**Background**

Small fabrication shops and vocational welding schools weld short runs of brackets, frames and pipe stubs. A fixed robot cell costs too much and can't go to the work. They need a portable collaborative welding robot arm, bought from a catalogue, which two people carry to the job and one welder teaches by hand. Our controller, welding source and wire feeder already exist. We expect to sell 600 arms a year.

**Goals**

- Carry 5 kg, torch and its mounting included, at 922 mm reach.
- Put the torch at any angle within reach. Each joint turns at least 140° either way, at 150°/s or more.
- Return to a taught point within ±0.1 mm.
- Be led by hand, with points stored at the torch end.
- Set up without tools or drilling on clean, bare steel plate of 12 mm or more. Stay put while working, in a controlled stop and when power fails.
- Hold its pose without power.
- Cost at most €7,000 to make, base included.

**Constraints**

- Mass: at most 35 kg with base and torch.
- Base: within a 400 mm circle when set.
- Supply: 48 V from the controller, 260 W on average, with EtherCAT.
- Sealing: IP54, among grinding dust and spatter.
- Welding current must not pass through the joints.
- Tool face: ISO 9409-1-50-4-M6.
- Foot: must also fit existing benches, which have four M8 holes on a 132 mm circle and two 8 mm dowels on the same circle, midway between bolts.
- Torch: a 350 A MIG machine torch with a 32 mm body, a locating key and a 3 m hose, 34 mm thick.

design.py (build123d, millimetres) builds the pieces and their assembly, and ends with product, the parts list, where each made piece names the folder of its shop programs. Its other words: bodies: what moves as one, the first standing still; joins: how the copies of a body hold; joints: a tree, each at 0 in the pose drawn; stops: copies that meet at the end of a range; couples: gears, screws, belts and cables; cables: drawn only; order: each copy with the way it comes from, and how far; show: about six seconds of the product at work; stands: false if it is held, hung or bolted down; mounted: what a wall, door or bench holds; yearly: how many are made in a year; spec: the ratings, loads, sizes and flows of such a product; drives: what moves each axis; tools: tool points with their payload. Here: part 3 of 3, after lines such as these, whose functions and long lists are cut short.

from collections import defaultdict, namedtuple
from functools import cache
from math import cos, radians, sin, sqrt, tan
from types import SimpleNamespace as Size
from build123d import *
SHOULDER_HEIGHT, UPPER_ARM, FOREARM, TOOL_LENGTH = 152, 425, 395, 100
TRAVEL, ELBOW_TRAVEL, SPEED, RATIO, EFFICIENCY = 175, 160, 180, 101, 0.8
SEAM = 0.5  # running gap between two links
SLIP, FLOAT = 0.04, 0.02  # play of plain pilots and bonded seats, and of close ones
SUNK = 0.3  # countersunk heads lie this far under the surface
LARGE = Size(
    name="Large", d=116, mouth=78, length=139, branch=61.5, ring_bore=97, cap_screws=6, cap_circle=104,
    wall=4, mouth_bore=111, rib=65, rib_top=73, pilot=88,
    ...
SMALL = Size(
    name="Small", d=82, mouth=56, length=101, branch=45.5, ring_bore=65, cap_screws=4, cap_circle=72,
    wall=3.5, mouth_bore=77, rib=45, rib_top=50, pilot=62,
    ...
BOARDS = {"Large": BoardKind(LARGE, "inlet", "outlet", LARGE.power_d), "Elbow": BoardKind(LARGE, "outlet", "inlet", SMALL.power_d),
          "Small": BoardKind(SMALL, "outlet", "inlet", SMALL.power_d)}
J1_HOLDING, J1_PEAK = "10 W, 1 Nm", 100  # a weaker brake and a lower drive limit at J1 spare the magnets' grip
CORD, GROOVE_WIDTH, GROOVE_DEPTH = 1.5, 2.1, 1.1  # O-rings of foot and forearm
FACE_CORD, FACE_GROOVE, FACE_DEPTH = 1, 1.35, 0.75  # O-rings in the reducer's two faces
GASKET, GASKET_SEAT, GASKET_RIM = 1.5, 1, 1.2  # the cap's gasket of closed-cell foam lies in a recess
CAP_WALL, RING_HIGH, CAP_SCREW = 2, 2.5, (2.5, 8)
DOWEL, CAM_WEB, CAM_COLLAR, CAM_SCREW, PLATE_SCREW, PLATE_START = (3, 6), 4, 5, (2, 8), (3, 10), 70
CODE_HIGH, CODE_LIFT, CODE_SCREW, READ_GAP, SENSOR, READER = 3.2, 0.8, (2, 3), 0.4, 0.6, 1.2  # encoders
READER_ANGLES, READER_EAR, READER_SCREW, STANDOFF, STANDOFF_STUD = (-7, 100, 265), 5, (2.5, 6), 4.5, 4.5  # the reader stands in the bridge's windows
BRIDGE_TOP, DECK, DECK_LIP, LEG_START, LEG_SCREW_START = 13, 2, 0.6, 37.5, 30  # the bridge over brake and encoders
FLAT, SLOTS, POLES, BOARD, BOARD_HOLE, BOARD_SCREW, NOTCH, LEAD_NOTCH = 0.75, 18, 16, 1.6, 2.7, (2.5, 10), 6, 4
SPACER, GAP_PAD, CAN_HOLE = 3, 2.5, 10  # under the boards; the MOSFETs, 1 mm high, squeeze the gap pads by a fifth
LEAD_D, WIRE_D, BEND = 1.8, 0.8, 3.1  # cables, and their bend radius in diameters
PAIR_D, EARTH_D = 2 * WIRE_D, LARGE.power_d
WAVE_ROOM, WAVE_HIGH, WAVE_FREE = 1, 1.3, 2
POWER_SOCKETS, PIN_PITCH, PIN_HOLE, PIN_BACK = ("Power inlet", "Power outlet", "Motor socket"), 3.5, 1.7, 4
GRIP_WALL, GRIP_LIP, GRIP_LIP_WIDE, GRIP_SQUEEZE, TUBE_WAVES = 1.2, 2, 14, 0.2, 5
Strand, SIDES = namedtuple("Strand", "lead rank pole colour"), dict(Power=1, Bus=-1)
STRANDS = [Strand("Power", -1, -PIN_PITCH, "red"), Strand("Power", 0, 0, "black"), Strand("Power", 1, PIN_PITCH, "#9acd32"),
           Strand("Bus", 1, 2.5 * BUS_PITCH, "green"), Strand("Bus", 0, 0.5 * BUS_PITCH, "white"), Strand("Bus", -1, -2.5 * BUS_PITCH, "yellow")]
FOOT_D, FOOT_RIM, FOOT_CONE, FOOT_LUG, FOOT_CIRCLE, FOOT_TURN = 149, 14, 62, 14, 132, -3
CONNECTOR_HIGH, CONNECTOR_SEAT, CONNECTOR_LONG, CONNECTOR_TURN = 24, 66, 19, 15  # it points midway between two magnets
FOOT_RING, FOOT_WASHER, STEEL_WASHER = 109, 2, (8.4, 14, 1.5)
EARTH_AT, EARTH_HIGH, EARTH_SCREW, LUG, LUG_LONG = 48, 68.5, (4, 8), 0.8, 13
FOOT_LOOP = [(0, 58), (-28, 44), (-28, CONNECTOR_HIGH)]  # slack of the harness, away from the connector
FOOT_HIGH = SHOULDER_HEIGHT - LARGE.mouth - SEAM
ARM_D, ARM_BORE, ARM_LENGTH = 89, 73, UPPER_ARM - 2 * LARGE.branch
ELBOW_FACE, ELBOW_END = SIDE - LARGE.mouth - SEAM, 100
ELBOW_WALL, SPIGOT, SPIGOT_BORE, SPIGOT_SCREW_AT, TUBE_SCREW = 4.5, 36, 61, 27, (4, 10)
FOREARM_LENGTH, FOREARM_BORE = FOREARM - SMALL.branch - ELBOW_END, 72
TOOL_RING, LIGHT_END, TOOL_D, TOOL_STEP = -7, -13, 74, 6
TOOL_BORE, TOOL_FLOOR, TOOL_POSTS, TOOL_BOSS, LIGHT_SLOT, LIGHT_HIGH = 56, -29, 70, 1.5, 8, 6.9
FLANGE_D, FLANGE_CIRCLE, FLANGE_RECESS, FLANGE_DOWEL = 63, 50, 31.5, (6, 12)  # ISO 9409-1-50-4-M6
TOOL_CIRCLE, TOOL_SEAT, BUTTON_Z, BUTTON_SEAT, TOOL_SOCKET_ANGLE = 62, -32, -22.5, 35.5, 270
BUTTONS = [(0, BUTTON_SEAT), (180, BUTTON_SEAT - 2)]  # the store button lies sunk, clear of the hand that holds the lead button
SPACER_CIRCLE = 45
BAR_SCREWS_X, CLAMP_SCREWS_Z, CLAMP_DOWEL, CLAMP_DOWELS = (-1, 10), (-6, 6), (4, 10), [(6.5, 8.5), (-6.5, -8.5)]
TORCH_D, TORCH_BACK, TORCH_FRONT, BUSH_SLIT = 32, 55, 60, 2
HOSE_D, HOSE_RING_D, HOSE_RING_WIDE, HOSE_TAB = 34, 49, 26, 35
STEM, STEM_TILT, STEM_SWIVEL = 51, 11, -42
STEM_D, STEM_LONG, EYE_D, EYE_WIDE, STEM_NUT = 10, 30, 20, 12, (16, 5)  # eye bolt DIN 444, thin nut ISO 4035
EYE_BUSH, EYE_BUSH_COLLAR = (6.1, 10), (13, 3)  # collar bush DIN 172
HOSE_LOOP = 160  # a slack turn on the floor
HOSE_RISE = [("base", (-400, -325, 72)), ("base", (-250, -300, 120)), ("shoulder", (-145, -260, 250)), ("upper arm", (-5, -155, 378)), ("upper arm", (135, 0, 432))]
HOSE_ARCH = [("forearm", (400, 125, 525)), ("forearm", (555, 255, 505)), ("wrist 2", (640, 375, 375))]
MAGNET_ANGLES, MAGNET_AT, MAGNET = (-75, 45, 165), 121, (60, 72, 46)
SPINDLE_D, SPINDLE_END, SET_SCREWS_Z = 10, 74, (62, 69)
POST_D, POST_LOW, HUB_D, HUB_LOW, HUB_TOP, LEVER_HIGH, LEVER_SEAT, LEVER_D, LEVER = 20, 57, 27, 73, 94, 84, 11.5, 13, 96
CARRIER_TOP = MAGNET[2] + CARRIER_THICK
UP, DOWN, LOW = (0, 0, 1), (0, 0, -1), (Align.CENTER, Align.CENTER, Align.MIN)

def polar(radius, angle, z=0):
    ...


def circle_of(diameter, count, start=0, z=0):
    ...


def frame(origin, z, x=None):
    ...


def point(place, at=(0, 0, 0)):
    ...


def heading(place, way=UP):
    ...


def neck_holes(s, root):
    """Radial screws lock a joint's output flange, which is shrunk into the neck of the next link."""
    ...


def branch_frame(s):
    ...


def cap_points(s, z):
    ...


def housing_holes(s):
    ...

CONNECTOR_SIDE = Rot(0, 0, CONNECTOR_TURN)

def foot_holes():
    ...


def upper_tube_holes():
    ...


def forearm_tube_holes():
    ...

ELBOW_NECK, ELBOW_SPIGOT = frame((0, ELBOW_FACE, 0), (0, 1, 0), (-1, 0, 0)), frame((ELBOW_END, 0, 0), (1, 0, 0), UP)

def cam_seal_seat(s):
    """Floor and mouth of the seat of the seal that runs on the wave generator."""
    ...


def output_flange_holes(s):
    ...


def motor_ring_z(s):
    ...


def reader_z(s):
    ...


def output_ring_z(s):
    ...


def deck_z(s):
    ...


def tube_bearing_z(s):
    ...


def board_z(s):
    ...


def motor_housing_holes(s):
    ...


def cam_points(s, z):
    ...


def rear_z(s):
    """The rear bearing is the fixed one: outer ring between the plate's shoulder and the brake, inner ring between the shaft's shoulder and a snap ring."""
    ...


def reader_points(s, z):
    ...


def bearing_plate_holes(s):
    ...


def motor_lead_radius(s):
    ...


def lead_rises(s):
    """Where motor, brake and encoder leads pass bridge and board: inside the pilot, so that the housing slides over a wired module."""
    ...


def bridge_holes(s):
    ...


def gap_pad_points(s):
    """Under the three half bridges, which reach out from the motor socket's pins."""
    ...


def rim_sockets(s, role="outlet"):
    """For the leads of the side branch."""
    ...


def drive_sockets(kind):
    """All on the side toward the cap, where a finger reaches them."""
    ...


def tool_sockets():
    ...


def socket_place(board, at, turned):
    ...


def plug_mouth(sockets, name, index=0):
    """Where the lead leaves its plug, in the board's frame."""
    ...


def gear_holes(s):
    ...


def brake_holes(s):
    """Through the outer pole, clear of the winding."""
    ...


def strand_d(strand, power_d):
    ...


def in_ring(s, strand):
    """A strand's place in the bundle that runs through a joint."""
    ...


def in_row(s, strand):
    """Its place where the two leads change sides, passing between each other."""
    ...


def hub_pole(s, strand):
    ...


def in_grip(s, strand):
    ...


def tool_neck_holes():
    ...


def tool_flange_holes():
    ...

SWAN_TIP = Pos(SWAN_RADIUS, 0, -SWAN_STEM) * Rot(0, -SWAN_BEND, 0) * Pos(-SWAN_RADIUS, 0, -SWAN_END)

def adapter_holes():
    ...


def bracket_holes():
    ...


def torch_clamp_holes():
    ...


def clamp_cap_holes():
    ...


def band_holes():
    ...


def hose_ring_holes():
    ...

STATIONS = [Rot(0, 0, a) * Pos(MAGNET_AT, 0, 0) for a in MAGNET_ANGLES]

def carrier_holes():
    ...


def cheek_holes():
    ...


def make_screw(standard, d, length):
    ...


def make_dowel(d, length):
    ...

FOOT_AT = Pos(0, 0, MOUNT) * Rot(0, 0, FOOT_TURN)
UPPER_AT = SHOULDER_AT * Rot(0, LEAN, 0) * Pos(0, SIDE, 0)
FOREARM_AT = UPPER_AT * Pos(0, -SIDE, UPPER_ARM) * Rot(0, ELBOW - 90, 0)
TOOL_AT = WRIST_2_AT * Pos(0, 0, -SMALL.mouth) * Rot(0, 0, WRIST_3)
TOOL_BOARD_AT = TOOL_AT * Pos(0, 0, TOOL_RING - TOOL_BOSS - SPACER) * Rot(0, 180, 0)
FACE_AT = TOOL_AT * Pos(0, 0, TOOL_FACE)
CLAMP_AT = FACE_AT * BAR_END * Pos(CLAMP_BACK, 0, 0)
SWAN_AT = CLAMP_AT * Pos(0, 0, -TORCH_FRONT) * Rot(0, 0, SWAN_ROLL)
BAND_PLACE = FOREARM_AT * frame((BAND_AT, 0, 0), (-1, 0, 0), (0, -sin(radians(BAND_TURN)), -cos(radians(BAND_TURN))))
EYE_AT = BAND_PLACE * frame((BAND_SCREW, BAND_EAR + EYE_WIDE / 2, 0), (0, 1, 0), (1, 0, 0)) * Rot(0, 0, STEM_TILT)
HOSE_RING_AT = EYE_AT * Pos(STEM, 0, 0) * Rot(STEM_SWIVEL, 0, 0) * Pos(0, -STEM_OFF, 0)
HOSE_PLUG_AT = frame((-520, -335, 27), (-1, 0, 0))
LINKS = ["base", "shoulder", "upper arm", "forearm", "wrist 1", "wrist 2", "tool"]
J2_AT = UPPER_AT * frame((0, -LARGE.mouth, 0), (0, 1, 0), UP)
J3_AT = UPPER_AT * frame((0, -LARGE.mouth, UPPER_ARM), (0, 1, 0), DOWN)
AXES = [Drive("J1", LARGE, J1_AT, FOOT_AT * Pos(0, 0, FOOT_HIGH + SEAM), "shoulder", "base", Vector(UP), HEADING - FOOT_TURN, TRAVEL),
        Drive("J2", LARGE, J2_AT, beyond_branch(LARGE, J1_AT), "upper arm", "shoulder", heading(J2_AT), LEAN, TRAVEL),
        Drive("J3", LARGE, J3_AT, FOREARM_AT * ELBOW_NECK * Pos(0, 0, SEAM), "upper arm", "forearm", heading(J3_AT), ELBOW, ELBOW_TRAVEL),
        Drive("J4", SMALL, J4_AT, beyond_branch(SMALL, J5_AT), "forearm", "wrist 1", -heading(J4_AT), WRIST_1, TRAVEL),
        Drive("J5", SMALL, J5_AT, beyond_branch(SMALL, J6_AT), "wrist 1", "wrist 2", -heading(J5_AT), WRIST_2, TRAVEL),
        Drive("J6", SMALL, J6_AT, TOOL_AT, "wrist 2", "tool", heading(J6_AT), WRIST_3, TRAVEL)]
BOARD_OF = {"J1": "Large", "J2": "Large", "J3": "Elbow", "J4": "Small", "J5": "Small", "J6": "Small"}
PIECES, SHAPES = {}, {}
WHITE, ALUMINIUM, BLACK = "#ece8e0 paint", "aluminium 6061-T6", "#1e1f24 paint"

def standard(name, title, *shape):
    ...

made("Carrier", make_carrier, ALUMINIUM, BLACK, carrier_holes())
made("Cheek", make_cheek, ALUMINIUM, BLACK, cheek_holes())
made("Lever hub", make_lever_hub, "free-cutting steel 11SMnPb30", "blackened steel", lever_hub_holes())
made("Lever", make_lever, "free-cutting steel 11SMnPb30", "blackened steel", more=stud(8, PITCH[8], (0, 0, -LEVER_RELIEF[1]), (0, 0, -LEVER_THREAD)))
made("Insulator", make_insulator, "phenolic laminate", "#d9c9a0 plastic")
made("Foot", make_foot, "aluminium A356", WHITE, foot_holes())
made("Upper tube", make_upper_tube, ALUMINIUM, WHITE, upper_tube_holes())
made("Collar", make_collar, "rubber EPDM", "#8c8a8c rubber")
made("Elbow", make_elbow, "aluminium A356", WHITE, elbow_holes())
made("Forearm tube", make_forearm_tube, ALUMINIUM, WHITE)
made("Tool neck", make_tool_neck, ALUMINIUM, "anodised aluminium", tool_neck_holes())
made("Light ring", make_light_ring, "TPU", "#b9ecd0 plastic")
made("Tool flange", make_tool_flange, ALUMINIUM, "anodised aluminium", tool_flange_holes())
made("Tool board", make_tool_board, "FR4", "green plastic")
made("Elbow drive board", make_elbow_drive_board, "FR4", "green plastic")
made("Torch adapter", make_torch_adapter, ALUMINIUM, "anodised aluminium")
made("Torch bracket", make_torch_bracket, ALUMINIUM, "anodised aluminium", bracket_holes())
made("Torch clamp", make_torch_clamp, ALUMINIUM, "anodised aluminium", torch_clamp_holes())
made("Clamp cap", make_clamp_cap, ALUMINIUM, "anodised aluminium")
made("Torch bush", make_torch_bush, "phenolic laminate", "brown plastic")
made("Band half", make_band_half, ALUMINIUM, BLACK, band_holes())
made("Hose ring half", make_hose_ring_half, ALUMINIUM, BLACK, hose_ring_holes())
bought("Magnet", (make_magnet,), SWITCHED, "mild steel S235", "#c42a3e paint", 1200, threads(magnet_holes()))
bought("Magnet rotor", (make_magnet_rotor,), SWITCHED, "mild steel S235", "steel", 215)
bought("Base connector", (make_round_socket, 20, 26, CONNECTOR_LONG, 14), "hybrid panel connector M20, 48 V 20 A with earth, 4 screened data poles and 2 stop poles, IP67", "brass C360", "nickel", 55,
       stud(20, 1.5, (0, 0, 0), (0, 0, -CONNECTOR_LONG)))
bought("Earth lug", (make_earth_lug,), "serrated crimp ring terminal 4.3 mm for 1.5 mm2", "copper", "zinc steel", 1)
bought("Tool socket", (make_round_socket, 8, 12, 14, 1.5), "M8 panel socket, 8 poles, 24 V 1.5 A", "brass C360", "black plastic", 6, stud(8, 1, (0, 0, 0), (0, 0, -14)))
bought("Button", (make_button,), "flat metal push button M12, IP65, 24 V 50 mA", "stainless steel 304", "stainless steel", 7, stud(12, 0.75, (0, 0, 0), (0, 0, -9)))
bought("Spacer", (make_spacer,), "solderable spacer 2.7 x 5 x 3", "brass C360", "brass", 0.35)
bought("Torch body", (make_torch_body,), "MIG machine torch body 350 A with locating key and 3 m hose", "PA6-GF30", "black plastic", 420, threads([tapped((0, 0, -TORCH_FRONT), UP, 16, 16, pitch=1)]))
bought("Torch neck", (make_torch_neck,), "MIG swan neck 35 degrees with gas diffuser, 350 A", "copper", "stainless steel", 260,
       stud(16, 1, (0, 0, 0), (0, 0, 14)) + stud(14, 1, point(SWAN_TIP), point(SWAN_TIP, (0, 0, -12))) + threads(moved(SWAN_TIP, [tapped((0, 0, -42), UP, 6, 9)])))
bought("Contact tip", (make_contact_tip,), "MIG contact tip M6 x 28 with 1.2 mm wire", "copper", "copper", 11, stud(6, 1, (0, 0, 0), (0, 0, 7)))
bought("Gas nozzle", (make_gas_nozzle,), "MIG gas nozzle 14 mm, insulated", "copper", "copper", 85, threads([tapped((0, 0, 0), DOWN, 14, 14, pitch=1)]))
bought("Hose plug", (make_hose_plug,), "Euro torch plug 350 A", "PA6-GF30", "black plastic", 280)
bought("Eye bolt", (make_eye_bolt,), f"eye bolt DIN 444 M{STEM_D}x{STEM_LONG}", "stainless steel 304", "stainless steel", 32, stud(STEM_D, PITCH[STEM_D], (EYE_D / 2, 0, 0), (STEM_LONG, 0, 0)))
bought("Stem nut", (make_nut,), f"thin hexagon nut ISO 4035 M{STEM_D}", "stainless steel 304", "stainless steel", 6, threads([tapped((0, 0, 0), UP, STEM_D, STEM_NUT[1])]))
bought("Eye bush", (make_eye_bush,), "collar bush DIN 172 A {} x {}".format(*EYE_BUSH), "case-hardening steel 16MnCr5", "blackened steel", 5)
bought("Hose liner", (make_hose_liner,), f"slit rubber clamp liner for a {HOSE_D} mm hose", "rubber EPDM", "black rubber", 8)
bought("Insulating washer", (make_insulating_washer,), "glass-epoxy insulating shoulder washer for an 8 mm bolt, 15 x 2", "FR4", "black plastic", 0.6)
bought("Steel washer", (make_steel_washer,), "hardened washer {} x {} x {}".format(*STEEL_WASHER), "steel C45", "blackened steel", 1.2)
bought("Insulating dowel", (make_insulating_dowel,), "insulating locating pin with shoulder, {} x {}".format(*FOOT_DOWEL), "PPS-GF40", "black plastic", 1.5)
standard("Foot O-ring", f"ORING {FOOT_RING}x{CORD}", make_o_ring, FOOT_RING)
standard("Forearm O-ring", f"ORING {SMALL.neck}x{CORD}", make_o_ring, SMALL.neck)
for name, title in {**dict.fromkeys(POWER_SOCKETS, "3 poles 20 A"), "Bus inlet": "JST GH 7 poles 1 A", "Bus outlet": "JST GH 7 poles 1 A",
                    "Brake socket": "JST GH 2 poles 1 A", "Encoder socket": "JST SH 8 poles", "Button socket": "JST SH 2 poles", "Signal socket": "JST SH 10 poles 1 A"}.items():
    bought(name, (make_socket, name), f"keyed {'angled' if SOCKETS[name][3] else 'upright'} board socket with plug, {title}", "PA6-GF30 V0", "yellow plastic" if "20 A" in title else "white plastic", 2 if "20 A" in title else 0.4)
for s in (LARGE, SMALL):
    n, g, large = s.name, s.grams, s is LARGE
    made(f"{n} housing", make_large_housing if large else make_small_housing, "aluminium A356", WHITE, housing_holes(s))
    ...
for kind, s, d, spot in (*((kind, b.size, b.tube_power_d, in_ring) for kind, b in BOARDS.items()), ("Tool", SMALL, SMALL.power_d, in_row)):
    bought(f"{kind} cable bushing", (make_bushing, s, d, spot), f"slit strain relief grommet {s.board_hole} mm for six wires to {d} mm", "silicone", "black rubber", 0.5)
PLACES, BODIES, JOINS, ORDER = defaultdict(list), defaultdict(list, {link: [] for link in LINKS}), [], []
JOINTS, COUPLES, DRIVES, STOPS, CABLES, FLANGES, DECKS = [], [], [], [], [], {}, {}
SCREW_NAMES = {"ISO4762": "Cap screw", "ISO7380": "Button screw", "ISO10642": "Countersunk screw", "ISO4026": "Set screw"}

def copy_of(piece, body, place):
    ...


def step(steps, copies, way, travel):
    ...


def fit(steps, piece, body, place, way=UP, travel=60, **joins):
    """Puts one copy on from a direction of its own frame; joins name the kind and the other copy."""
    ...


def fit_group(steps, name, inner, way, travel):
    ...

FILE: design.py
def screw_in(steps, kind, size, body, place, seats, way=None, name=None):
    """Screws at points that share a direction, or in holes."""
    # All go in with medium threadlocker, which isn't drawn
    piece = standard("{} M{}x{}".format(name or SCREW_NAMES[kind], *size), "{} M{}x{}".format(kind, *size), make_screw, kind, *size)
    seats = [(Vector(p), Vector(way)) for p in seats] if way else [(h.at + h.way * (SUNK if h.sink else h.head[1]), h.way) for h in seats]
    batches = defaultdict(list)
    for at, along in seats:
        batches[tuple(round(v, 9) for v in heading(place, -along))].append(copy_of(piece, body, place * frame(at, -along)))
    for out, names in batches.items():
        step(steps, names, out, size[1] + 15)
    return piece


def dowel_in(steps, size, body, place, hole, host):
    piece = standard("Dowel {}x{}".format(*size), "ISO2338 {}x{}".format(*size), make_dowel, *size)
    fit(steps, piece, body, place * frame(hole.at + hole.way * hole.depth, -hole.way), travel=size[1], press=host)  # m6 in H7, drawn at its nominal size


def populate(piece, body, place, sockets, screw_circle, grommets):
    steps = []
    board = fit(steps, piece, body, place)
    for p in circle_of(screw_circle, 4, 45, -SPACER):
        fit(steps, "Spacer", body, place * Pos(p), DOWN, 10, solder=board)
    for name, *spot in sockets:
        fit(steps, name, body, socket_place(place, *spot), travel=20, solder=board)
    fit(steps, f"{grommets} cable bushing", body, place, travel=20, press=board)
    return steps


def fit_bearing(steps, piece, bodies, place, way):
    """Inner and outer ring, each on its body."""
    rings = [copy_of(f"{piece} {ring} ring", body, place) for ring, body in zip(("inner", "outer"), bodies)]
    step(steps, rings, heading(place, way), 45)
    return rings


def fit_encoder(steps, j, fast):
    """The motor's ring sits on the shaft's shoulder. The reader stands on the bearing plate, outside the brake."""
    s, ring = j.size, j.at * Pos(0, 0, motor_ring_z(j.size))
    fit(steps, f"{s.name} motor code ring", fast, ring)
    screw_in(steps, "ISO4026", CODE_SCREW, fast, ring, [(0, (s.brake_seat - 2 - FLOAT) / 2 + CODE_SCREW[1], CODE_HIGH / 2)], (0, -1, 0))
    step(steps, [copy_of(f"{s.name} standoff", j.shell, j.at * Pos(p)) for p in reader_points(s, s.brake)], heading(j.at), 30)
    fit(steps, f"{s.name} encoder reader", j.shell, j.at)
    screw_in(steps, "ISO4762", READER_SCREW, j.shell, j.at, reader_points(s, reader_z(s) + READER), DOWN)


def build_module(j):
    """Reducer, motor, brake, encoders and drive board of one joint."""
    s, n, at, fast = j.size, j.size.name, j.at, f"{j.name} rotor"
    rotor, output, top, module = [], [], [], []
    shaft = fit(rotor, f"{n} motor shaft", fast, at)
    magnets = fit(rotor, f"{n} rotor", fast, at, glue=shaft)
    carrier = fit(module, f"{n} motor housing", j.shell, at)
    JOINS.append([fit_bearing(rotor, f"{n} bearing", (fast, j.shell), at * Pos(0, 0, s.front), DOWN)[0], shaft, "press"])
    fit(module, f"{n} shaft seal", j.shell, at * Pos(0, 0, s.nose), DOWN, 20, press=carrier)
    stator = fit(module, f"{n} stator", j.shell, at, glue=carrier)
    dowel_in(module, DOWEL, j.shell, at, motor_housing_holes(s)["dowel"][0], carrier)
    fit(module, f"{n} wave washer", j.shell, at * Pos(0, 0, s.front - (WAVE_ROOM + WAVE_HIGH) / 2))
    fit_group(module, f"{j.name} motor shaft", rotor, heading(at), 90)
    plate = fit(module, f"{n} bearing plate", j.shell, at, press=carrier)
    fit(module, f"{n} lead grommet", j.shell, at * Pos(-motor_lead_radius(s), 0, 0), (-1, 0, 0), 20, press=plate)
    screw_in(module, "ISO4762", PLATE_SCREW, j.shell, at, bearing_plate_holes(s)["plate"])
    JOINS.append([fit_bearing(module, f"{n} bearing", (fast, j.shell), at * Pos(0, 0, rear_z(s)), UP)[0], shaft, "press"])
    fit(module, f"{n} snap ring", fast, at * Pos(0, 0, s.brake), snap=shaft)

    fit(module, f"{n} flexspline O-ring", j.shell, at * Pos(0, 0, s.gear_end - FACE_DEPTH / 2), DOWN, 30)
    reducer = [copy_of(f"{n} {piece}", body, place) for piece, body, place in (
        ("wave generator", fast, at), ("circular spline", j.driven, j.out), ("flexspline", j.shell, at), ("outer race", j.shell, at), ("inner race", j.driven, j.out))]
    step(module, reducer, -heading(at), 60)
    JOINS.extend([[reducer[0], shaft, "press"], [reducer[2], carrier, "press"]])
    screw_in(module, "ISO4762", s.gear_screw, j.shell, at, gear_holes(s))
    screw_in(module, "ISO4762", CAM_SCREW, fast, at, cam_points(s, s.gear + 1), UP)

    kit = "J1" if j.name == "J1" else n
    brake = [copy_of(f"{kit} brake", j.shell, at), copy_of(f"{kit} brake disc", fast, at)]
    step(module, brake, heading(at), 40)  # the disc floats on the shaft's flats
    screw_in(module, "ISO4762", s.brake_screw, j.shell, at, brake_holes(s))
    fit_encoder(module, j, fast)

    holes, kind = output_flange_holes(s), BOARD_OF[j.name]
    flange = FLANGES[j.name] = fit(output, f"{n} output flange", j.driven, j.out)
    tube = fit(output, f"{n} cable tube", j.driven, j.out, press=flange)  # with retaining compound as well
    fit(output, f"{n} cam seal", j.driven, j.out * Pos(0, 0, cam_seal_seat(s)[1]) * Rot(180, 0, 0), DOWN, s.length, press=flange)
    fit(output, f"{n} spline O-ring", j.driven, j.out * Pos(0, 0, s.gear - FACE_DEPTH / 2), travel=s.length)
    for hole in holes["dowel"] + holes["clock"]:
        dowel_in(output, DOWEL, j.driven, j.out, hole, flange)
    fit_group(module, f"{j.name} output", output, -heading(at), s.length)
    screw_in(module, "ISO4762", s.spline_screw, j.driven, j.out, holes["spline"])
    fit(module, f"{n} output code ring", j.driven, at * Pos(0, 0, output_ring_z(s)), glue=tube)  # medium-strength retaining compound, which a puller frees

    deck = DECKS[j.name] = fit(top, f"{n} bridge", j.shell, at)
    JOINS.append([fit_bearing(top, f"{n} tube bearing", (j.driven, j.shell), at * Pos(0, 0, tube_bearing_z(s)), UP)[1], deck, "press"])
    for p in gap_pad_points(s):
        fit(top, f"{n} gap pad", j.shell, at * Pos(p.X, p.Y, deck_z(s)), travel=10, glue=deck)
    fit_group(module, f"{j.name} bridge", top, heading(at), 40)
    screw_in(module, "ISO4762", s.leg_screw, j.shell, at, bridge_holes(s)["legs"])
    fit_group(module, f"{j.name} board", populate(f"{kind} drive board", j.shell, at * Pos(0, 0, board_z(s)), drive_sockets(kind), s.board_circle, kind), heading(at), 30)
    screw_in(module, "ISO4762", BOARD_SCREW, j.shell, at, circle_of(s.board_circle, 4, 45, board_z(s) + BOARD), DOWN)

    on, moves = sorted((j.shell, j.driven), key=LINKS.index)
    JOINTS.append({"name": j.name, "type": "hinge", "on": on, "moves": moves, "at": point(at, (0, 0, s.race + 5)), "axis": j.axis, "range": [-j.travel - j.angle, j.travel - j.angle]})
    JOINTS.append({"name": fast, "type": "hinge", "on": j.shell, "moves": fast, "at": point(at, (0, 0, s.stack)), "axis": j.axis})
    COUPLES.append({"follows": fast, "drive": j.name, "ratio": RATIO if on == j.shell else -RATIO, "between": reducer[:2], "unit": True})
    peak = J1_PEAK if j.name == "J1" else s.peak  # the drive's current limit
    rated = min(s.gear_mean, int(s.torque * RATIO * EFFICIENCY), peak)  # the weakest of reducer, motor and drive
    DRIVES.append({"joint": j.name, "by": [stator, magnets], "rated": rated, "peak": peak, "speed": SPEED, "brake": True})
    return module


def build_joint(steps, j):
    """The module is shrunk and screwed into the neighbour's neck; the housing slides over it and hides those screws."""
    s, n = j.size, j.size.name
    host = HOSTS[j.name]
    fit(steps, f"{n} seam seal", j.driven, j.out * Pos(0, 0, -SEAM), travel=30, press=host)  # stretched on
    fit_group(steps, f"{j.name} module", MODULES[j.name], heading(j.at), 40)
    JOINS.append([FLANGES[j.name], host, "press"])
    screw_in(steps, "ISO10642", s.neck_screw, j.driven, j.out, neck_holes(s, -SEAM))


def close_joint(steps, j):
    # The leads are plugged in before the cap goes on, and a cap stays off until both neighbours are wired
    s, n, end = j.size, j.size.name, j.at * Pos(0, 0, j.size.length)
    screw_in(steps, "ISO4762", s.rib_screw, j.shell, j.at, housing_holes(s)["rib"])
    steps[-1]["travel"] = s.length - s.gear_end + 5
    grip = copy_of(f"{n} harness grip", j.shell, j.at * Pos(0, 0, deck_z(s) - DECK / 2))
    steps.append({"put": [grip], "path": [heading(j.at, (GRIP_LIP + 0.2, 0, 0)), heading(j.at, (0, 0, 25))]})
    JOINS.append([grip, DECKS[j.name], "clamp"])
    fit(steps, f"{n} cap gasket", j.shell, end * Pos(0, 0, -GASKET_SEAT), travel=10)
    fit(steps, f"{n} cap", j.shell, end, travel=10)
    fit(steps, f"{n} cap ring", j.shell, end * Pos(0, 0, CAP_WALL), travel=10)
    PIECES[screw_in(steps, "ISO7380", CAP_SCREW, j.shell, end, cap_points(s, CAP_WALL + 1), DOWN)]["finish"] = "stainless steel"

def build_base():
    floor = Rot(0, 0, FOOT_TURN)
    top = floor * Pos(0, 0, MAGNET[2])
    carrier = fit(ORDER, "Carrier", "base", top)
    for k, station in enumerate(STATIONS, 1):
        at, lever, unit = floor * station, f"lever {k}", []
        pair = [copy_of("Magnet", "base", at), copy_of("Magnet rotor", lever, at)]
        step(unit, pair, UP, 0)
        for side in (0, 180):
            place = at * Rot(0, 0, side) * Pos(0, -MAGNET[1] / 2, 0) * Rot(90, 0, 0)
            fit(unit, "Cheek", "base", place)
            screw_in(unit, "ISO7380", (6, 20), "base", place, cheek_holes()["magnet"])
        fit_group(ORDER, f"magnet {k}", unit, DOWN, 50)
        JOINTS.append({"name": lever, "type": "hinge", "on": "base", "moves": lever, "at": point(at, (0, 0, 25)), "axis": UP, "range": [0, 180], "holds_by": pair})
        STOPS.extend({"joint": lever, "at": end, "between": pair[::-1]} for end in (0, 180))
    for kind, size, holes in (("ISO10642", (5, 20), "cheeks"), ("ISO7380", (6, 20), "magnets")):
        PIECES[screw_in(ORDER, kind, size, "base", top, carrier_holes()[holes])]["finish"] = "stainless steel"
    for k, station in enumerate(STATIONS, 1):
        at, lever = floor * station, f"lever {k}"
        fit(ORDER, "Lever hub", lever, at)
        screw_in(ORDER, "ISO4026", (5, 6), lever, at, [(0, POST_D / 2, z) for z in SET_SCREWS_Z], (0, -1, 0))
        fit(ORDER, "Lever", lever, at * frame((0, -LEVER_SEAT, LEVER_HIGH), (0, -1, 0)), travel=25)
    for hole in carrier_holes()["dowels"]:
        fit(ORDER, "Insulating dowel", "base", top * Pos(hole.at), travel=20)
    fit(ORDER, "Insulator", "base", floor * Pos(0, 0, CARRIER_TOP))
    fit(ORDER, "Foot O-ring", "base", FOOT_AT * Pos(0, 0, GROOVE_DEPTH / 2))
    foot, side = [], FOOT_AT * CONNECTOR_SIDE
    fit(foot, "Foot", "base", FOOT_AT)
    fit(foot, "Base connector", "base", side * frame((0, CONNECTOR_SEAT, CONNECTOR_HIGH), (0, 1, 0)))
    fit(foot, "Earth lug", "base", side * Pos(-EARTH_AT, 0, EARTH_HIGH - LUG), DOWN, FOOT_HIGH)
    screw_in(foot, "ISO4762", EARTH_SCREW, "base", side, [(-EARTH_AT, 0, EARTH_HIGH - LUG)], UP, "Earth screw")
    fit_group(ORDER, "foot", foot, UP, 60)
    lugs = [hole.at for hole in foot_holes()["bolts"]]
    step(ORDER, [copy_of("Insulating washer", "base", FOOT_AT * Pos(p)) for p in lugs], UP, 60)
    step(ORDER, [copy_of("Steel washer", "base", FOOT_AT * Pos(p + (0, 0, FOOT_WASHER))) for p in lugs], UP, 60)
    PIECES[screw_in(ORDER, "ISO4762", (8, 35), "base", FOOT_AT, [p + (0, 0, FOOT_WASHER + STEEL_WASHER[2]) for p in lugs], DOWN)]["finish"] = "blackened steel"


def build_tool_end(steps):
    neck = fit(steps, "Tool neck", "tool", TOOL_AT)
    dowel_in(steps, DOWEL, "tool", TOOL_AT, tool_neck_holes()["clock"][0], neck)
    fit_group(steps, "tool board", populate("Tool board", "tool", TOOL_BOARD_AT, tool_sockets(), SPACER_CIRCLE, "Tool"), heading(TOOL_BOARD_AT), 20)
    screw_in(steps, "ISO4762", BOARD_SCREW, "tool", TOOL_BOARD_AT, circle_of(SPACER_CIRCLE, 4, 45, BOARD), DOWN)
    cup = []
    fit(cup, "Tool flange", "tool", TOOL_AT)
    for piece, a, seat in (*(("Button", *button) for button in BUTTONS), ("Tool socket", TOOL_SOCKET_ANGLE, BUTTON_SEAT)):
        fit(cup, piece, "tool", TOOL_AT * frame(polar(seat, a, BUTTON_Z), polar(1, a)), travel=25)
    fit(cup, "Light ring", "tool", TOOL_AT * Pos(0, 0, (TOOL_RING + LIGHT_END + LIGHT_HIGH) / 2) * Rot(180, 0, 0), DOWN, 15)
    fit_group(steps, "tool flange", cup, -heading(TOOL_AT), 30)
    # These heads are bedded in sealant, which isn't drawn
    PIECES[screw_in(steps, "ISO4762", (3, 30), "tool", TOOL_AT, tool_flange_holes()["screws"])]["finish"] = "blackened steel"


def build_arm():
    j1, j2, j3, j4, j5, j6 = AXES
    shells = {j.name: copy_of(f"{j.size.name} housing", j.shell, j.at) for j in AXES}

    def mount(steps, j):
        build_joint(steps, j)
        step(steps, [shells[j.name]], heading(j.at), j.size.length + 10)
        close_joint(steps, j)

    def pinned(piece, body, place, holes):
        steps = []
        name = fit(steps, piece, body, place)
        for hole in holes["clock"]:
            dowel_in(steps, DOWEL, body, place, hole, name)
        return steps

    mount(ORDER, j1)
    mount(ORDER, j2)
    upper, wrist = [], []
    fit(upper, "Elbow", "forearm", FOREARM_AT)
    mount(upper, j3)
    fit_group(upper, "upper tube", pinned("Upper tube", "upper arm", J2_AT * branch_frame(LARGE), upper_tube_holes()), -heading(UPPER_AT), 30)
    screw_in(upper, "ISO10642", LARGE.neck_screw, "upper arm", J3_AT, housing_holes(LARGE)["neck"])
    fit(upper, "Collar", "upper arm", J3_AT * branch_frame(LARGE), UP, ARM_LENGTH + 10, press="Upper tube-1")
    cuff = fit(upper, "Collar", "upper arm", J2_AT * branch_frame(LARGE), DOWN, 40)
    first = len(ORDER) + 1
    fit_group(ORDER, "upper arm with elbow", upper, heading(UPPER_AT), 40)
    screw_in(ORDER, "ISO10642", LARGE.neck_screw, "upper arm", J2_AT, housing_holes(LARGE)["neck"])
    for later in ORDER[first + 1:]:
        later["aside"] = {cuff: heading(UPPER_AT) * 40}

    build_tool_end(wrist)
    for j in (j6, j5, j4):
        mount(wrist, j)
    sleeve_at = FOREARM_AT * ELBOW_SPIGOT
    fit(wrist, "Forearm O-ring", "forearm", sleeve_at * Pos(0, 0, FOREARM_LENGTH - GROOVE_WIDTH / 2), DOWN, 20, press="Forearm tube-1")
    fit(ORDER, "Forearm O-ring", "forearm", sleeve_at * Pos(0, 0, GROOVE_WIDTH / 2), press="Forearm tube-1")
    fit_group(ORDER, "forearm tube", pinned("Forearm tube", "forearm", sleeve_at, forearm_tube_holes()), heading(sleeve_at), 60)
    fit_group(ORDER, "wrist", wrist, heading(sleeve_at), 30)
    JOINS.extend([tube, neck, "press"] for tube, necks in (("Upper tube-1", (shells["J2"], shells["J3"])), ("Forearm tube-1", ("Elbow-1", shells["J4"]))) for neck in necks)
    # These screws lie behind the O-rings; their heads are bedded in sealant, which isn't drawn
    PIECES[screw_in(ORDER, "ISO10642", TUBE_SCREW, "forearm", sleeve_at, forearm_tube_holes()["screws"])]["finish"] = WHITE


def build_welding_gear():
    holder = []
    adapter = fit(holder, "Torch adapter", "tool", FACE_AT)
    dowel_in(holder, FLANGE_DOWEL, "tool", FACE_AT, adapter_holes()["dowel"][0], adapter)
    bracket = fit(holder, "Torch bracket", "tool", FACE_AT, DOWN, 20)
    screw_in(holder, "ISO4762", (5, 20), "tool", FACE_AT, adapter_holes()["bracket"])
    for hole in bracket_holes()["dowels"]:
        dowel_in(holder, CLAMP_DOWEL, "tool", FACE_AT, hole, bracket)
    fit_group(ORDER, "torch holder", holder, -heading(FACE_AT), 20)
    screw_in(ORDER, "ISO4762", (6, 20), "tool", FACE_AT, adapter_holes()["tool"])
    jaw = fit(ORDER, "Torch clamp", "tool", CLAMP_AT, (1, 0, 0), 20)
    screw_in(ORDER, "ISO4762", (5, 16), "tool", CLAMP_AT, torch_clamp_holes()["bracket"])
    dowel_in(ORDER, DOWEL, "tool", CLAMP_AT, torch_clamp_holes()["pin"][0], jaw)
    bush = fit(ORDER, "Torch bush", "tool", CLAMP_AT, (1, 0, 0), 40, clamp=jaw)
    fit(ORDER, "Torch body", "tool", CLAMP_AT, UP, 95, clamp=bush)
    fit(ORDER, "Clamp cap", "tool", CLAMP_AT, (1, 0, 0), 30, clamp=bush)
    screw_in(ORDER, "ISO4762", (4, 25), "tool", CLAMP_AT, clamp_cap_holes()["cap"])
    fit(ORDER, "Torch neck", "tool", SWAN_AT, DOWN, 18)
    fit(ORDER, "Contact tip", "tool", SWAN_AT * SWAN_TIP * Pos(0, 0, -42), DOWN, 10)
    fit(ORDER, "Gas nozzle", "tool", SWAN_AT * SWAN_TIP, DOWN, 85)

    halves = [BAND_PLACE, BAND_PLACE * Rot(0, 0, 180)]
    for place in halves:
        fit(ORDER, "Band half", "forearm", place, (0, 1, 0), 45, clamp="Forearm tube-1")
    screw_in(ORDER, "ISO4762", (6, 16), "forearm", halves[1], band_holes()["free"])
    hanger = []
    fit(hanger, "Eye bolt", "forearm", EYE_AT)
    fit(hanger, "Eye bush", "forearm", EYE_AT * Pos(0, 0, EYE_WIDE / 2), travel=15)
    fit(hanger, "Stem nut", "forearm", EYE_AT * frame((STEM - HOSE_TAB, 0, 0), (-1, 0, 0), UP), DOWN, 25)
    saddle = fit(hanger, "Hose ring half", "forearm", HOSE_RING_AT, (1, 0, 0), 20)
    fit(hanger, "Hose liner", "forearm", HOSE_RING_AT, (0, -1, 0), 25, clamp=saddle)
    fit(hanger, "Hose ring half", "forearm", HOSE_RING_AT * Rot(0, 0, 180), (0, 1, 0), 25)
    for side in (0, 180):
        screw_in(hanger, "ISO4762", (4, 12), "forearm", HOSE_RING_AT * Rot(0, 0, side), hose_ring_holes()["free"])
    fit_group(ORDER, "hose hanger", hanger, heading(EYE_AT), 30)
    screw_in(ORDER, "ISO4762", (6, 35), "forearm", EYE_AT, [(0, 0, EYE_WIDE / 2 + EYE_BUSH_COLLAR[1])], DOWN)
    fit(ORDER, "Hose plug", "base", HOSE_PLUG_AT)


HOSTS = {"J1": "Foot-1", "J2": "Large housing-1", "J3": "Elbow-1", "J4": "Small housing-2", "J5": "Small housing-3", "J6": "Tool neck-1"}
MODULES = {j.name: build_module(j) for j in AXES}
build_base()
build_arm()
build_welding_gear()


# ================================================================ cables
def run(body, place, corners, d):
    """Points and directions along straight stretches that are joined by bends."""
    corners = [Vector(c) for c in corners]
    ways = [(b - a).normalized() for a, b in zip(corners, corners[1:])]
    spots = [(corners[0], ways[0])]
    for corner, a, b in zip(corners[1:], ways, ways[1:]):
        half = radians(a.get_angle(b) / 2)
        lead = BEND * d * tan(half)
        spots += [(corner - a * lead, a), (corner + (b - a).normalized() * BEND * d * (1 / cos(half) - 1), (a + b).normalized()), (corner + b * lead, b)]
    spots.append((corners[-1], ways[-1]))
    return [[body, point(place, p), heading(place, w)] for k, (p, w) in enumerate(spots) if not k or (p - spots[k - 1][0]).dot(w) > 0.2]


def back(through):
    return [[body, p, -w] for body, p, w in through[::-1]]


def cable(d, colour, through):
    CABLES.append({"d": d, "finish": f"{colour} rubber", "through": through})


def beside(corners, offset):
    """The corners of a strand that keeps its place in a bundle; offset is square to the first stretch."""
    corners = [Vector(c) for c in corners]
    ways, spots = [(b - a).normalized() for a, b in zip(corners, corners[1:])], [corners[0] + offset]
    for corner, a, b in zip(corners[1:], ways, ways[1:] + ways[-1:]):
        spots.append(spots[-1] + a * ((corner - spots[-1]).dot(a + b) / a.dot(a + b)))
    return spots


def twist(j):
    """How far a joint's output stands turned from the middle of its travel, about the housing's z."""
    outward = LINKS.index(j.driven) - LINKS.index(j.shell)
    return j.angle * outward * round(j.axis.dot(heading(j.at)))


def from_hub(body, board, s, strand, d, at, deep):
    pole = hub_pole(s, strand)
    return run(body, board, [pole, at + (0, 0, pole.Z), at - (0, 0, deep)], d)


def through_tube(j, strand):
    """From the top of the drive board down the cable tube, in loose waves. In the middle of the joint's travel the strands lie untwisted."""
    s, at = j.size, in_ring(j.size, strand)
    top, sway = board_z(s) - 6, (s.tube_bore - s.power_d) / 2 - s.lay - 0.2
    through = from_hub(j.shell, j.at * Pos(0, 0, board_z(s)), s, strand, strand_d(strand, BOARDS[BOARD_OF[j.name]].tube_power_d), at, 6)
    for k in range(1, TUBE_WAVES + 2):
        share = k / (TUBE_WAVES + 1)
        spot = at.rotate(Axis.Z, share * twist(j)) + (sway * (-1) ** k * (share < 1), 0, top + share * (s.web - top))
        through.append([j.shell if share <= 0.5 else j.driven, point(j.at, spot), -heading(j.at)])
    return through


def through_branch(j, strand):
    """Over the rim of the drive board, through the grip, and in a slack loop across the side branch to its axis."""
    s, side, rank, d = j.size, SIDES[strand.lead], strand.rank, strand_d(strand, j.size.power_d)
    pole = plug_mouth(rim_sockets(s), f"{strand.lead} outlet") + (0, side * strand.pole, board_z(s))
    grip, ring, x, (low, high) = in_grip(s, strand), in_ring(s, strand), s.loop_x[strand.lead], s.loop_high[strand.lead]
    y, z = side * (ring.X - s.loop_wide), s.mouth + ring.X
    loop = [grip + (0, 0, s.mouth + high - rank / 2), (x, y, s.mouth + low - rank), (x, y, z), (x, -ring.Y, z), (x + BEND * d + 0.5, -ring.Y, z)]
    return run(j.shell, j.at, [pole, grip + (0, 0, pole.Z), *loop], d)


def lay_harness(strand):
    """From the base connector to J1's inlet, and from each outlet to the next inlet."""
    j1, j2, j3, j4, j5, j6 = AXES
    thick, thin, ring = strand_d(strand, LARGE.power_d), strand_d(strand, SMALL.power_d), in_ring(LARGE, strand)
    bight = [(0, 0, FOOT_HIGH), *((0, y, z) for y, z in FOOT_LOOP), (0, CONNECTOR_SEAT - CONNECTOR_LONG, CONNECTOR_HIGH)]
    foot = run("base", FOOT_AT * CONNECTOR_SIDE, beside(bight, ring.rotate(Axis.Z, 90 - CONNECTOR_TURN)), LARGE.power_d)
    upper_arm = [["upper arm", point(UPPER_AT, (0, in_row(LARGE, strand).X, UPPER_ARM / 2)), heading(UPPER_AT)]]
    elbow = run("forearm", FOREARM_AT, beside([(0, 52, 0), (0, 0, 0), (ELBOW_END, 0, 0)], Vector(-ring.X, 0, ring.Y)), 15)
    tool = from_hub("tool", TOOL_BOARD_AT, SMALL, strand, thin, in_row(SMALL, strand), 1.5)
    for d, through in ((thick, back(through_tube(j1, strand) + foot)),
                       (thick, through_branch(j1, strand) + back(through_tube(j2, strand))),
                       (thick, through_branch(j2, strand) + upper_arm + back(through_branch(j3, strand))),
                       (thin, through_tube(j3, strand) + elbow + back(through_branch(j4, strand))),
                       (thin, through_tube(j4, strand) + back(through_branch(j5, strand))),
                       (thin, through_tube(j5, strand) + back(through_branch(j6, strand))),
                       (thin, through_tube(j6, strand) + back(tool))):
        cable(d, strand.colour, through)


def lay_earth():
    start, lug = Vector(-6, CONNECTOR_SEAT - CONNECTOR_LONG, CONNECTOR_HIGH), Vector(LUG_LONG - EARTH_AT, 0, EARTH_HIGH - LUG / 2)
    cable(EARTH_D, "#9acd32", run("base", FOOT_AT * CONNECTOR_SIDE, [start, start - (0, 20, 0), lug + (15, 0, 0), lug], EARTH_D))


def lay_leads(j):
    """Motor, brake and encoder leads come up through the notches of bridge and drive board."""
    s, (outer, *rises) = j.size, lead_rises(j.size)
    motor, brake, encoder = (plug_mouth(drive_sockets(BOARD_OF[j.name]), f"{name} socket") + (0, 0, board_z(s)) for name in ("Motor", "Brake", "Encoder"))
    for pin in (-1, 0, 1):
        start, y = polar(s.phase_d / sqrt(3), 180 - 120 * pin, s.stack_end + s.coil) - (motor_lead_radius(s), 0, 0), pin * PIN_PITCH
        corners = [start, (start.X, start.Y, s.brake + 3), (outer.X, y, deck_z(s) - 4), (outer.X, y, motor.Z), (motor.X, y, motor.Z)]
        cable(s.phase_d, "orange", run(j.shell, j.at, corners, s.phase_d))
    for rise, (colour, mouth, d, z) in zip(rises, (("blue", brake, s.brake_d, s.brake_end - 3), ("grey", encoder, s.reader_d, reader_z(s) + READER / 2))):
        cable(LEAD_D, colour, run(j.shell, j.at, [rise.normalized() * d / 2 + (0, 0, z), rise + (0, 0, z), rise + (0, 0, mouth.Z), mouth], LEAD_D))


def lay_tool_leads():
    """Each has a service loop in the cup, so that it is plugged in with the flange lying beside the neck."""
    z, floor = (TOOL_RING - TOOL_BOSS - SPACER - level for level in (BUTTON_Z, TOOL_FLOOR))
    for k, (a, seat) in enumerate(BUTTONS[::-1]):
        side, mouth = -cos(radians(a)), plug_mouth(tool_sockets(), "Button socket", k)
        for pole, colour in ((-0.5, "grey"), (0.5, "black")):
            x, y, low, high = side * mouth.X + pole, side * mouth.Y, z + 2 * pole, floor - 2 + 2 * pole
            loop = [(seat - 14, 0, low), (15, 0, low), (15, 14, high), (3, 14, high), (3, -18, high), (x, -18, high), (x, y, high), (x, y, mouth.Z)]
            cable(WIRE_D, colour, run("tool", TOOL_BOARD_AT * Rot(0, 0, 180 - a), loop, WIRE_D))
    mouth, high = plug_mouth(tool_sockets(), "Signal socket"), z + 1.8
    loop = [(0, 14 - BUTTON_SEAT, z), (0, -17, z), (7, -9, high), (7, 20, high), (-7, 20, high), (-7, 2, high), (mouth.X, mouth.Y, high), mouth]
    cable(LEAD_D, "grey", run("tool", TOOL_BOARD_AT, loop, LEAD_D))


def lay_hose():
    """From the feeder plug, round a slack turn on the floor, through the ring and over the wrist into the torch."""
    ring = heading(HOSE_RING_AT)
    middle = point(HOSE_PLUG_AT) + (0, HOSE_LOOP, 0)
    slack = [("base", polar(HOSE_LOOP, a, HOSE_D * high) + (middle.X, middle.Y), polar(1, a + 90)) for a, high in ((0, 0.5), (90, 0.5), (180, 1.5), (270, 2))]
    spots = [("base", point(HOSE_PLUG_AT), -heading(HOSE_PLUG_AT)), *slack, *((body, Vector(p), None) for body, p in HOSE_RISE),
             *(("forearm", point(HOSE_RING_AT, (0, 0, z * HOSE_RING_WIDE / 2)), ring) for z in (-1, 1)), *((body, Vector(p), None) for body, p in HOSE_ARCH),
             ("tool", point(CLAMP_AT, (0, 0, TORCH_BACK)), -heading(CLAMP_AT))]
    cable(HOSE_D, "#22242c", [[body, p, (spots[k + 1][1] - spots[k - 1][1]).normalized() if way is None else way] for k, (body, p, way) in enumerate(spots)])


for strand in STRANDS:
    lay_harness(strand)
lay_earth()
for j in AXES:
    lay_leads(j)
lay_tool_leads()
lay_hose()


APPROACH, RETREAT = (-27, -71, 46, -13, 10, -84), (52, -33, 23, -8, -46, 108)
WELD = [(-27, -66, 60, -32, 10, -84), (-22, -29, 35, -22, 12, -39), (-6, -6, 7, -3, 4, -9), (12, 6, -13, 11, -8, 17),
        (29, 7, -14, 12, -22, 41), (44, -5, 5, -1, -36, 68), (52, -26, 34, -25, -46, 108)]


def pose(turns, seconds, **more):
    return {"move": {j.name: angle for j, angle in zip(AXES, turns)}, "seconds": seconds, **more}


def copies(piece):
    make, *sizes = SHAPES[piece]
    shape = make(*sizes)
    return [place * shape for place in PLACES[piece]]


if __name__ == "__main__":
    assembly = Compound(children=[
        *copies("Carrier"),  # Carrier
        *copies("Cheek"),  # Cheek
        *copies("Lever hub"),  # Lever hub
        *copies("Lever"),  # Lever
        *copies("Insulator"),  # Insulator
        *copies("Foot"),  # Foot
        *copies("Upper tube"),  # Upper tube
        *copies("Collar"),  # Collar
        *copies("Elbow"),  # Elbow
        *copies("Forearm tube"),  # Forearm tube
        *copies("Tool neck"),  # Tool neck
        *copies("Light ring"),  # Light ring
        *copies("Tool flange"),  # Tool flange
        *copies("Tool board"),  # Tool board
        *copies("Torch adapter"),  # Torch adapter
        *copies("Torch bracket"),  # Torch bracket
        *copies("Torch clamp"),  # Torch clamp
        *copies("Clamp cap"),  # Clamp cap
        *copies("Torch bush"),  # Torch bush
        *copies("Band half"),  # Band half
        *copies("Hose ring half"),  # Hose ring half
        *copies("Magnet"),  # Magnet
        *copies("Magnet rotor"),  # Magnet rotor
        *copies("Base connector"),  # Base connector
        *copies("Earth lug"),  # Earth lug
        *copies("Tool socket"),  # Tool socket
        *copies("Button"),  # Button
        *copies("Spacer"),  # Spacer
        *copies("Torch body"),  # Torch body
        *copies("Torch neck"),  # Torch neck
        *copies("Contact tip"),  # Contact tip
        *copies("Gas nozzle"),  # Gas nozzle
        *copies("Hose plug"),  # Hose plug
        *copies("Eye bolt"),  # Eye bolt
        *copies("Hose liner"),  # Hose liner
        *copies("Insulating washer"),  # Insulating washer
        *copies("Steel washer"),  # Steel washer
        *copies("Insulating dowel"),  # Insulating dowel
        *copies("Foot O-ring"),  # Foot O-ring
        *copies("Stem nut"),  # Stem nut
        *copies("Eye bush"),  # Eye bush
        *copies("Forearm O-ring"),  # Forearm O-ring
        *copies("Power inlet"),  # Power inlet
        *copies("Power outlet"),  # Power outlet
        *copies("Motor socket"),  # Motor socket
        *copies("Bus inlet"),  # Bus inlet
        *copies("Bus outlet"),  # Bus outlet
        *copies("Brake socket"),  # Brake socket
        *copies("Encoder socket"),  # Encoder socket
        *copies("Button socket"),  # Button socket
        *copies("Signal socket"),  # Signal socket
        *copies("Large housing"),  # Large housing
        *copies("Large cap"),  # Large cap
        *copies("Large cap ring"),  # Large cap ring
        *copies("Large cap gasket"),  # Large cap gasket
        *copies("Large output flange"),  # Large output flange
        *copies("Large cable tube"),  # Large cable tube
        *copies("Large motor housing"),  # Large motor housing
        *copies("Large motor shaft"),  # Large motor shaft
        *copies("Large bearing plate"),  # Large bearing plate
        *copies("Large bridge"),  # Large bridge
        *copies("Large drive board"),  # Large drive board
        *copies("Large flexspline"),  # Large flexspline
        *copies("Large circular spline"),  # Large circular spline
        *copies("Large wave generator"),  # Large wave generator
        *copies("Large outer race"),  # Large outer race
        *copies("Large inner race"),  # Large inner race
        *copies("Large stator"),  # Large stator
        *copies("Large rotor"),  # Large rotor
        *copies("Large brake"),  # Large brake
        *copies("Large brake disc"),  # Large brake disc
        *copies("J1 brake"),  # J1 brake
        *copies("J1 brake disc"),  # J1 brake disc
        *copies("Large bearing inner ring"),  # Large bearing inner ring
        *copies("Large tube bearing inner ring"),  # Large tube bearing inner ring
        *copies("Large bearing outer ring"),  # Large bearing outer ring
        *copies("Large tube bearing outer ring"),  # Large tube bearing outer ring
        *copies("Large wave washer"),  # Large wave washer
        *copies("Large snap ring"),  # Large snap ring
        *copies("Large shaft seal"),  # Large shaft seal
        *copies("Large cam seal"),  # Large cam seal
        *copies("Large spline O-ring"),  # Large spline O-ring
        *copies("Large flexspline O-ring"),  # Large flexspline O-ring
        *copies("Large seam seal"),  # Large seam seal
        *copies("Large motor code ring"),  # Large motor code ring
        *copies("Large output code ring"),  # Large output code ring
        *copies("Large encoder reader"),  # Large encoder reader
        *copies("Large standoff"),  # Large standoff
        *copies("Large gap pad"),  # Large gap pad
        *copies("Large lead grommet"),  # Large lead grommet
        *copies("Small housing"),  # Small housing
        *copies("Small cap"),  # Small cap
        *copies("Small cap ring"),  # Small cap ring
        *copies("Small cap gasket"),  # Small cap gasket
        *copies("Small output flange"),  # Small output flange
        *copies("Small cable tube"),  # Small cable tube
        *copies("Small motor housing"),  # Small motor housing
        *copies("Small motor shaft"),  # Small motor shaft
        *copies("Small bearing plate"),  # Small bearing plate
        *copies("Small bridge"),  # Small bridge
        *copies("Small drive board"),  # Small drive board
        *copies("Small flexspline"),  # Small flexspline
        *copies("Small circular spline"),  # Small circular spline
        *copies("Small wave generator"),  # Small wave generator
        *copies("Small outer race"),  # Small outer race
        *copies("Small inner race"),  # Small inner race
        *copies("Small stator"),  # Small stator
        *copies("Small rotor"),  # Small rotor
        *copies("Small brake"),  # Small brake
        *copies("Small brake disc"),  # Small brake disc
        *copies("Small bearing inner ring"),  # Small bearing inner ring
        *copies("Small tube bearing inner ring"),  # Small tube bearing inner ring
        *copies("Small bearing outer ring"),  # Small bearing outer ring
        *copies("Small tube bearing outer ring"),  # Small tube bearing outer ring
        *copies("Small wave washer"),  # Small wave washer
        *copies("Small snap ring"),  # Small snap ring
        *copies("Small shaft seal"),  # Small shaft seal
        *copies("Small cam seal"),  # Small cam seal
        *copies("Small spline O-ring"),  # Small spline O-ring
        *copies("Small flexspline O-ring"),  # Small flexspline O-ring
        *copies("Small seam seal"),  # Small seam seal
        *copies("Small motor code ring"),  # Small motor code ring
        *copies("Small output code ring"),  # Small output code ring
        *copies("Small encoder reader"),  # Small encoder reader
        *copies("Small standoff"),  # Small standoff
        *copies("Small gap pad"),  # Small gap pad
        *copies("Small lead grommet"),  # Small lead grommet
        *copies("Large harness grip"),  # Large harness grip
        *copies("Large cable bushing"),  # Large cable bushing
        *copies("Elbow drive board"),  # Elbow drive board
        *copies("Elbow cable bushing"),  # Elbow cable bushing
        *copies("Small harness grip"),  # Small harness grip
        *copies("Small cable bushing"),  # Small cable bushing
        *copies("Tool cable bushing"),  # Tool cable bushing
        *copies("Dowel 3x6"),  # Dowel 3x6
        *copies("Cap screw M3x10"),  # Cap screw M3x10
        *copies("Cap screw M4x30"),  # Cap screw M4x30
        *copies("Cap screw M2x8"),  # Cap screw M2x8
        *copies("Cap screw M2.5x16"),  # Cap screw M2.5x16
        *copies("Set screw M2x3"),  # Set screw M2x3
        *copies("Cap screw M2x16"),  # Cap screw M2x16
        *copies("Cap screw M2.5x20"),  # Cap screw M2.5x20
        *copies("Cap screw M2.5x6"),  # Cap screw M2.5x6
        *copies("Cap screw M4x25"),  # Cap screw M4x25
        *copies("Cap screw M2.5x10"),  # Cap screw M2.5x10
        *copies("Cap screw M3x20"),  # Cap screw M3x20
        *copies("Cap screw M2.5x12"),  # Cap screw M2.5x12
        *copies("Cap screw M3x16"),  # Cap screw M3x16
        *copies("Button screw M6x20"),  # Button screw M6x20
        *copies("Countersunk screw M5x20"),  # Countersunk screw M5x20
        *copies("Set screw M5x6"),  # Set screw M5x6
        *copies("Earth screw M4x8"),  # Earth screw M4x8
        *copies("Cap screw M8x35"),  # Cap screw M8x35
        *copies("Countersunk screw M5x16"),  # Countersunk screw M5x16
        *copies("Cap screw M5x16"),  # Cap screw M5x16
        *copies("Button screw M2.5x8"),  # Button screw M2.5x8
        *copies("Cap screw M3x30"),  # Cap screw M3x30
        *copies("Countersunk screw M3x10"),  # Countersunk screw M3x10
        *copies("Countersunk screw M4x10"),  # Countersunk screw M4x10
        *copies("Dowel 6x12"),  # Dowel 6x12
        *copies("Cap screw M5x20"),  # Cap screw M5x20
        *copies("Dowel 4x10"),  # Dowel 4x10
        *copies("Cap screw M6x20"),  # Cap screw M6x20
        *copies("Cap screw M6x16"),  # Cap screw M6x16
        *copies("Cap screw M4x12"),  # Cap screw M4x12
        *copies("Cap screw M6x35"),  # Cap screw M6x35
    ])

product = {
    "name": "Six-axis collaborative welding arm on a magnetic base, 5 kg, 922 mm",
    "yearly": 600,
    "pieces": PIECES,
    "bodies": BODIES,
    "joins": JOINS,
    # The ranges are the arm's own. On this base the controller also keeps it off the magnets, the floor and itself, and within the hose's slack
    "joints": JOINTS,
    "stops": STOPS,
    "couples": COUPLES,
    "drives": DRIVES,
    "tools": [{"on": "Tool flange-1", "at": point(FACE_AT), "payload_kg": 5}],

    # Harness: loose fine-stranded FEP wires without a jacket, so that each follows a joint's turn by bending rather than by torsion.
    #   They are threaded with their contacts crimped on; the contacts are then latched into the keyed plugs and the lead is tested in place.
    #   A twisted pair of 0.14 mm2 wires is one cable here
    # 48 V, 5.5 A mean and 13 A peak: from the controller's cabinet to the base connector, then by the red and the black wire from board to board
    #   (1.5 mm2 and 2.4 thick as far as J3; 0.5 mm2, 1.6 thick and 6 A beyond). Mains, the rail's fuse and the braking resistor are in the cabinet.
    # Earth: from the base connector by one green-yellow wire to the foot's stud, and by another to a screw of every board,
    #   so that each link is bonded past its bearings. A stray-current relay in the cabinet shuts off the welding source.
    # Stop button: on the cabinet, two channels, stop category 1. The arc goes out and the drives ramp to rest in 0.4 s. The safety relay's timed
    #   contacts then open the yellow pair, which no motor can feed: at 0.5 s the brakes' own supply, and at 0.6 s, with the 48 V rail, the run line
    #   that enables every gate driver. Each board keeps its gates on for some 0.1 s more, so its motor holds until the brake has closed even if
    #   both wires open at once. A processor can pull its enable low, but not high.
    # EtherCAT: the green and the white 100 ohm pair, from the base connector through J1 to J6 to the tool board, always into port 0 and out of port 1.
    #   Each wire joins like poles, P to P and N to N. The outside cable's screen ends on the foot; the earthed aluminium links screen the rest.
    #   Both ports of J1 to J3 have a transformer and surge diodes; the short links of the wrist are coupled by capacitors.
    # 3.3 V, 1 A: a 65 V step-down converter on every board, for processor, bus controller and encoder reader.
    # 24 V, 1.5 A: a converter on the tool board, for the lamps and, by a grey lead, the M8 tool socket with its three inputs and two outputs;
    #   24 V and 0 V each take two poles of its plug.
    # Motors: the six-MOSFET bridge of the joint's own board, by three orange wires; 17 A peak in J2 and J3, 11 A in J1 (7 A while it slows the arm), 5 A in J4 to J6.
    #   Gap pads lead the MOSFETs' heat into the aluminium under the board.
    # Brakes, 48 V, 1 A in all: a 100 V low-side switch on that board, by the blue lead; 0.2 A (0.12 A in the wrist) to release, then the cabinet
    #   halves their supply. A 30 V suppressor in series with the coil's diode ends the current in about 10 ms, and the brake closes in about 30.
    # Encoders: both rings of a joint are read by one reader, on the processor's SPI by the grey lead.
    # Buttons: two inputs of the tool board, each by a grey and a black wire.
    # Welding current, wire and gas: the black hose from the feeder's Euro plug to the torch, insulated from the arm by the torch bush.
    #   The insulator, its washers and its dowels keep the work's return current out of the foot.
    "cables": CABLES,
    "order": ORDER,
    "show": [pose(APPROACH, 1.5), pose(WELD[0], 0.5), *(pose(turns, 0.55, steady=True) for turns in WELD[1:]), pose(RETREAT, 0.4), pose([0] * len(AXES), 1.1)],
    "stands": False,
    # The magnets cling to dry, clean steel plate of 12 mm or more and aren't bolted down
    "mounted": ["Magnet-1", "Magnet-2", "Magnet-3"],
    # The arm weighs 22 kg; 7 kg for the magnetic base and 2 kg for torch and holders are estimates.
    "spec": {"grams": 31000, "volts": 48, "watts": 260, "ip": 54, "mates": [["Tool flange-1", "PCD 50"], ["Foot-1", "PCD 132"]]},
}
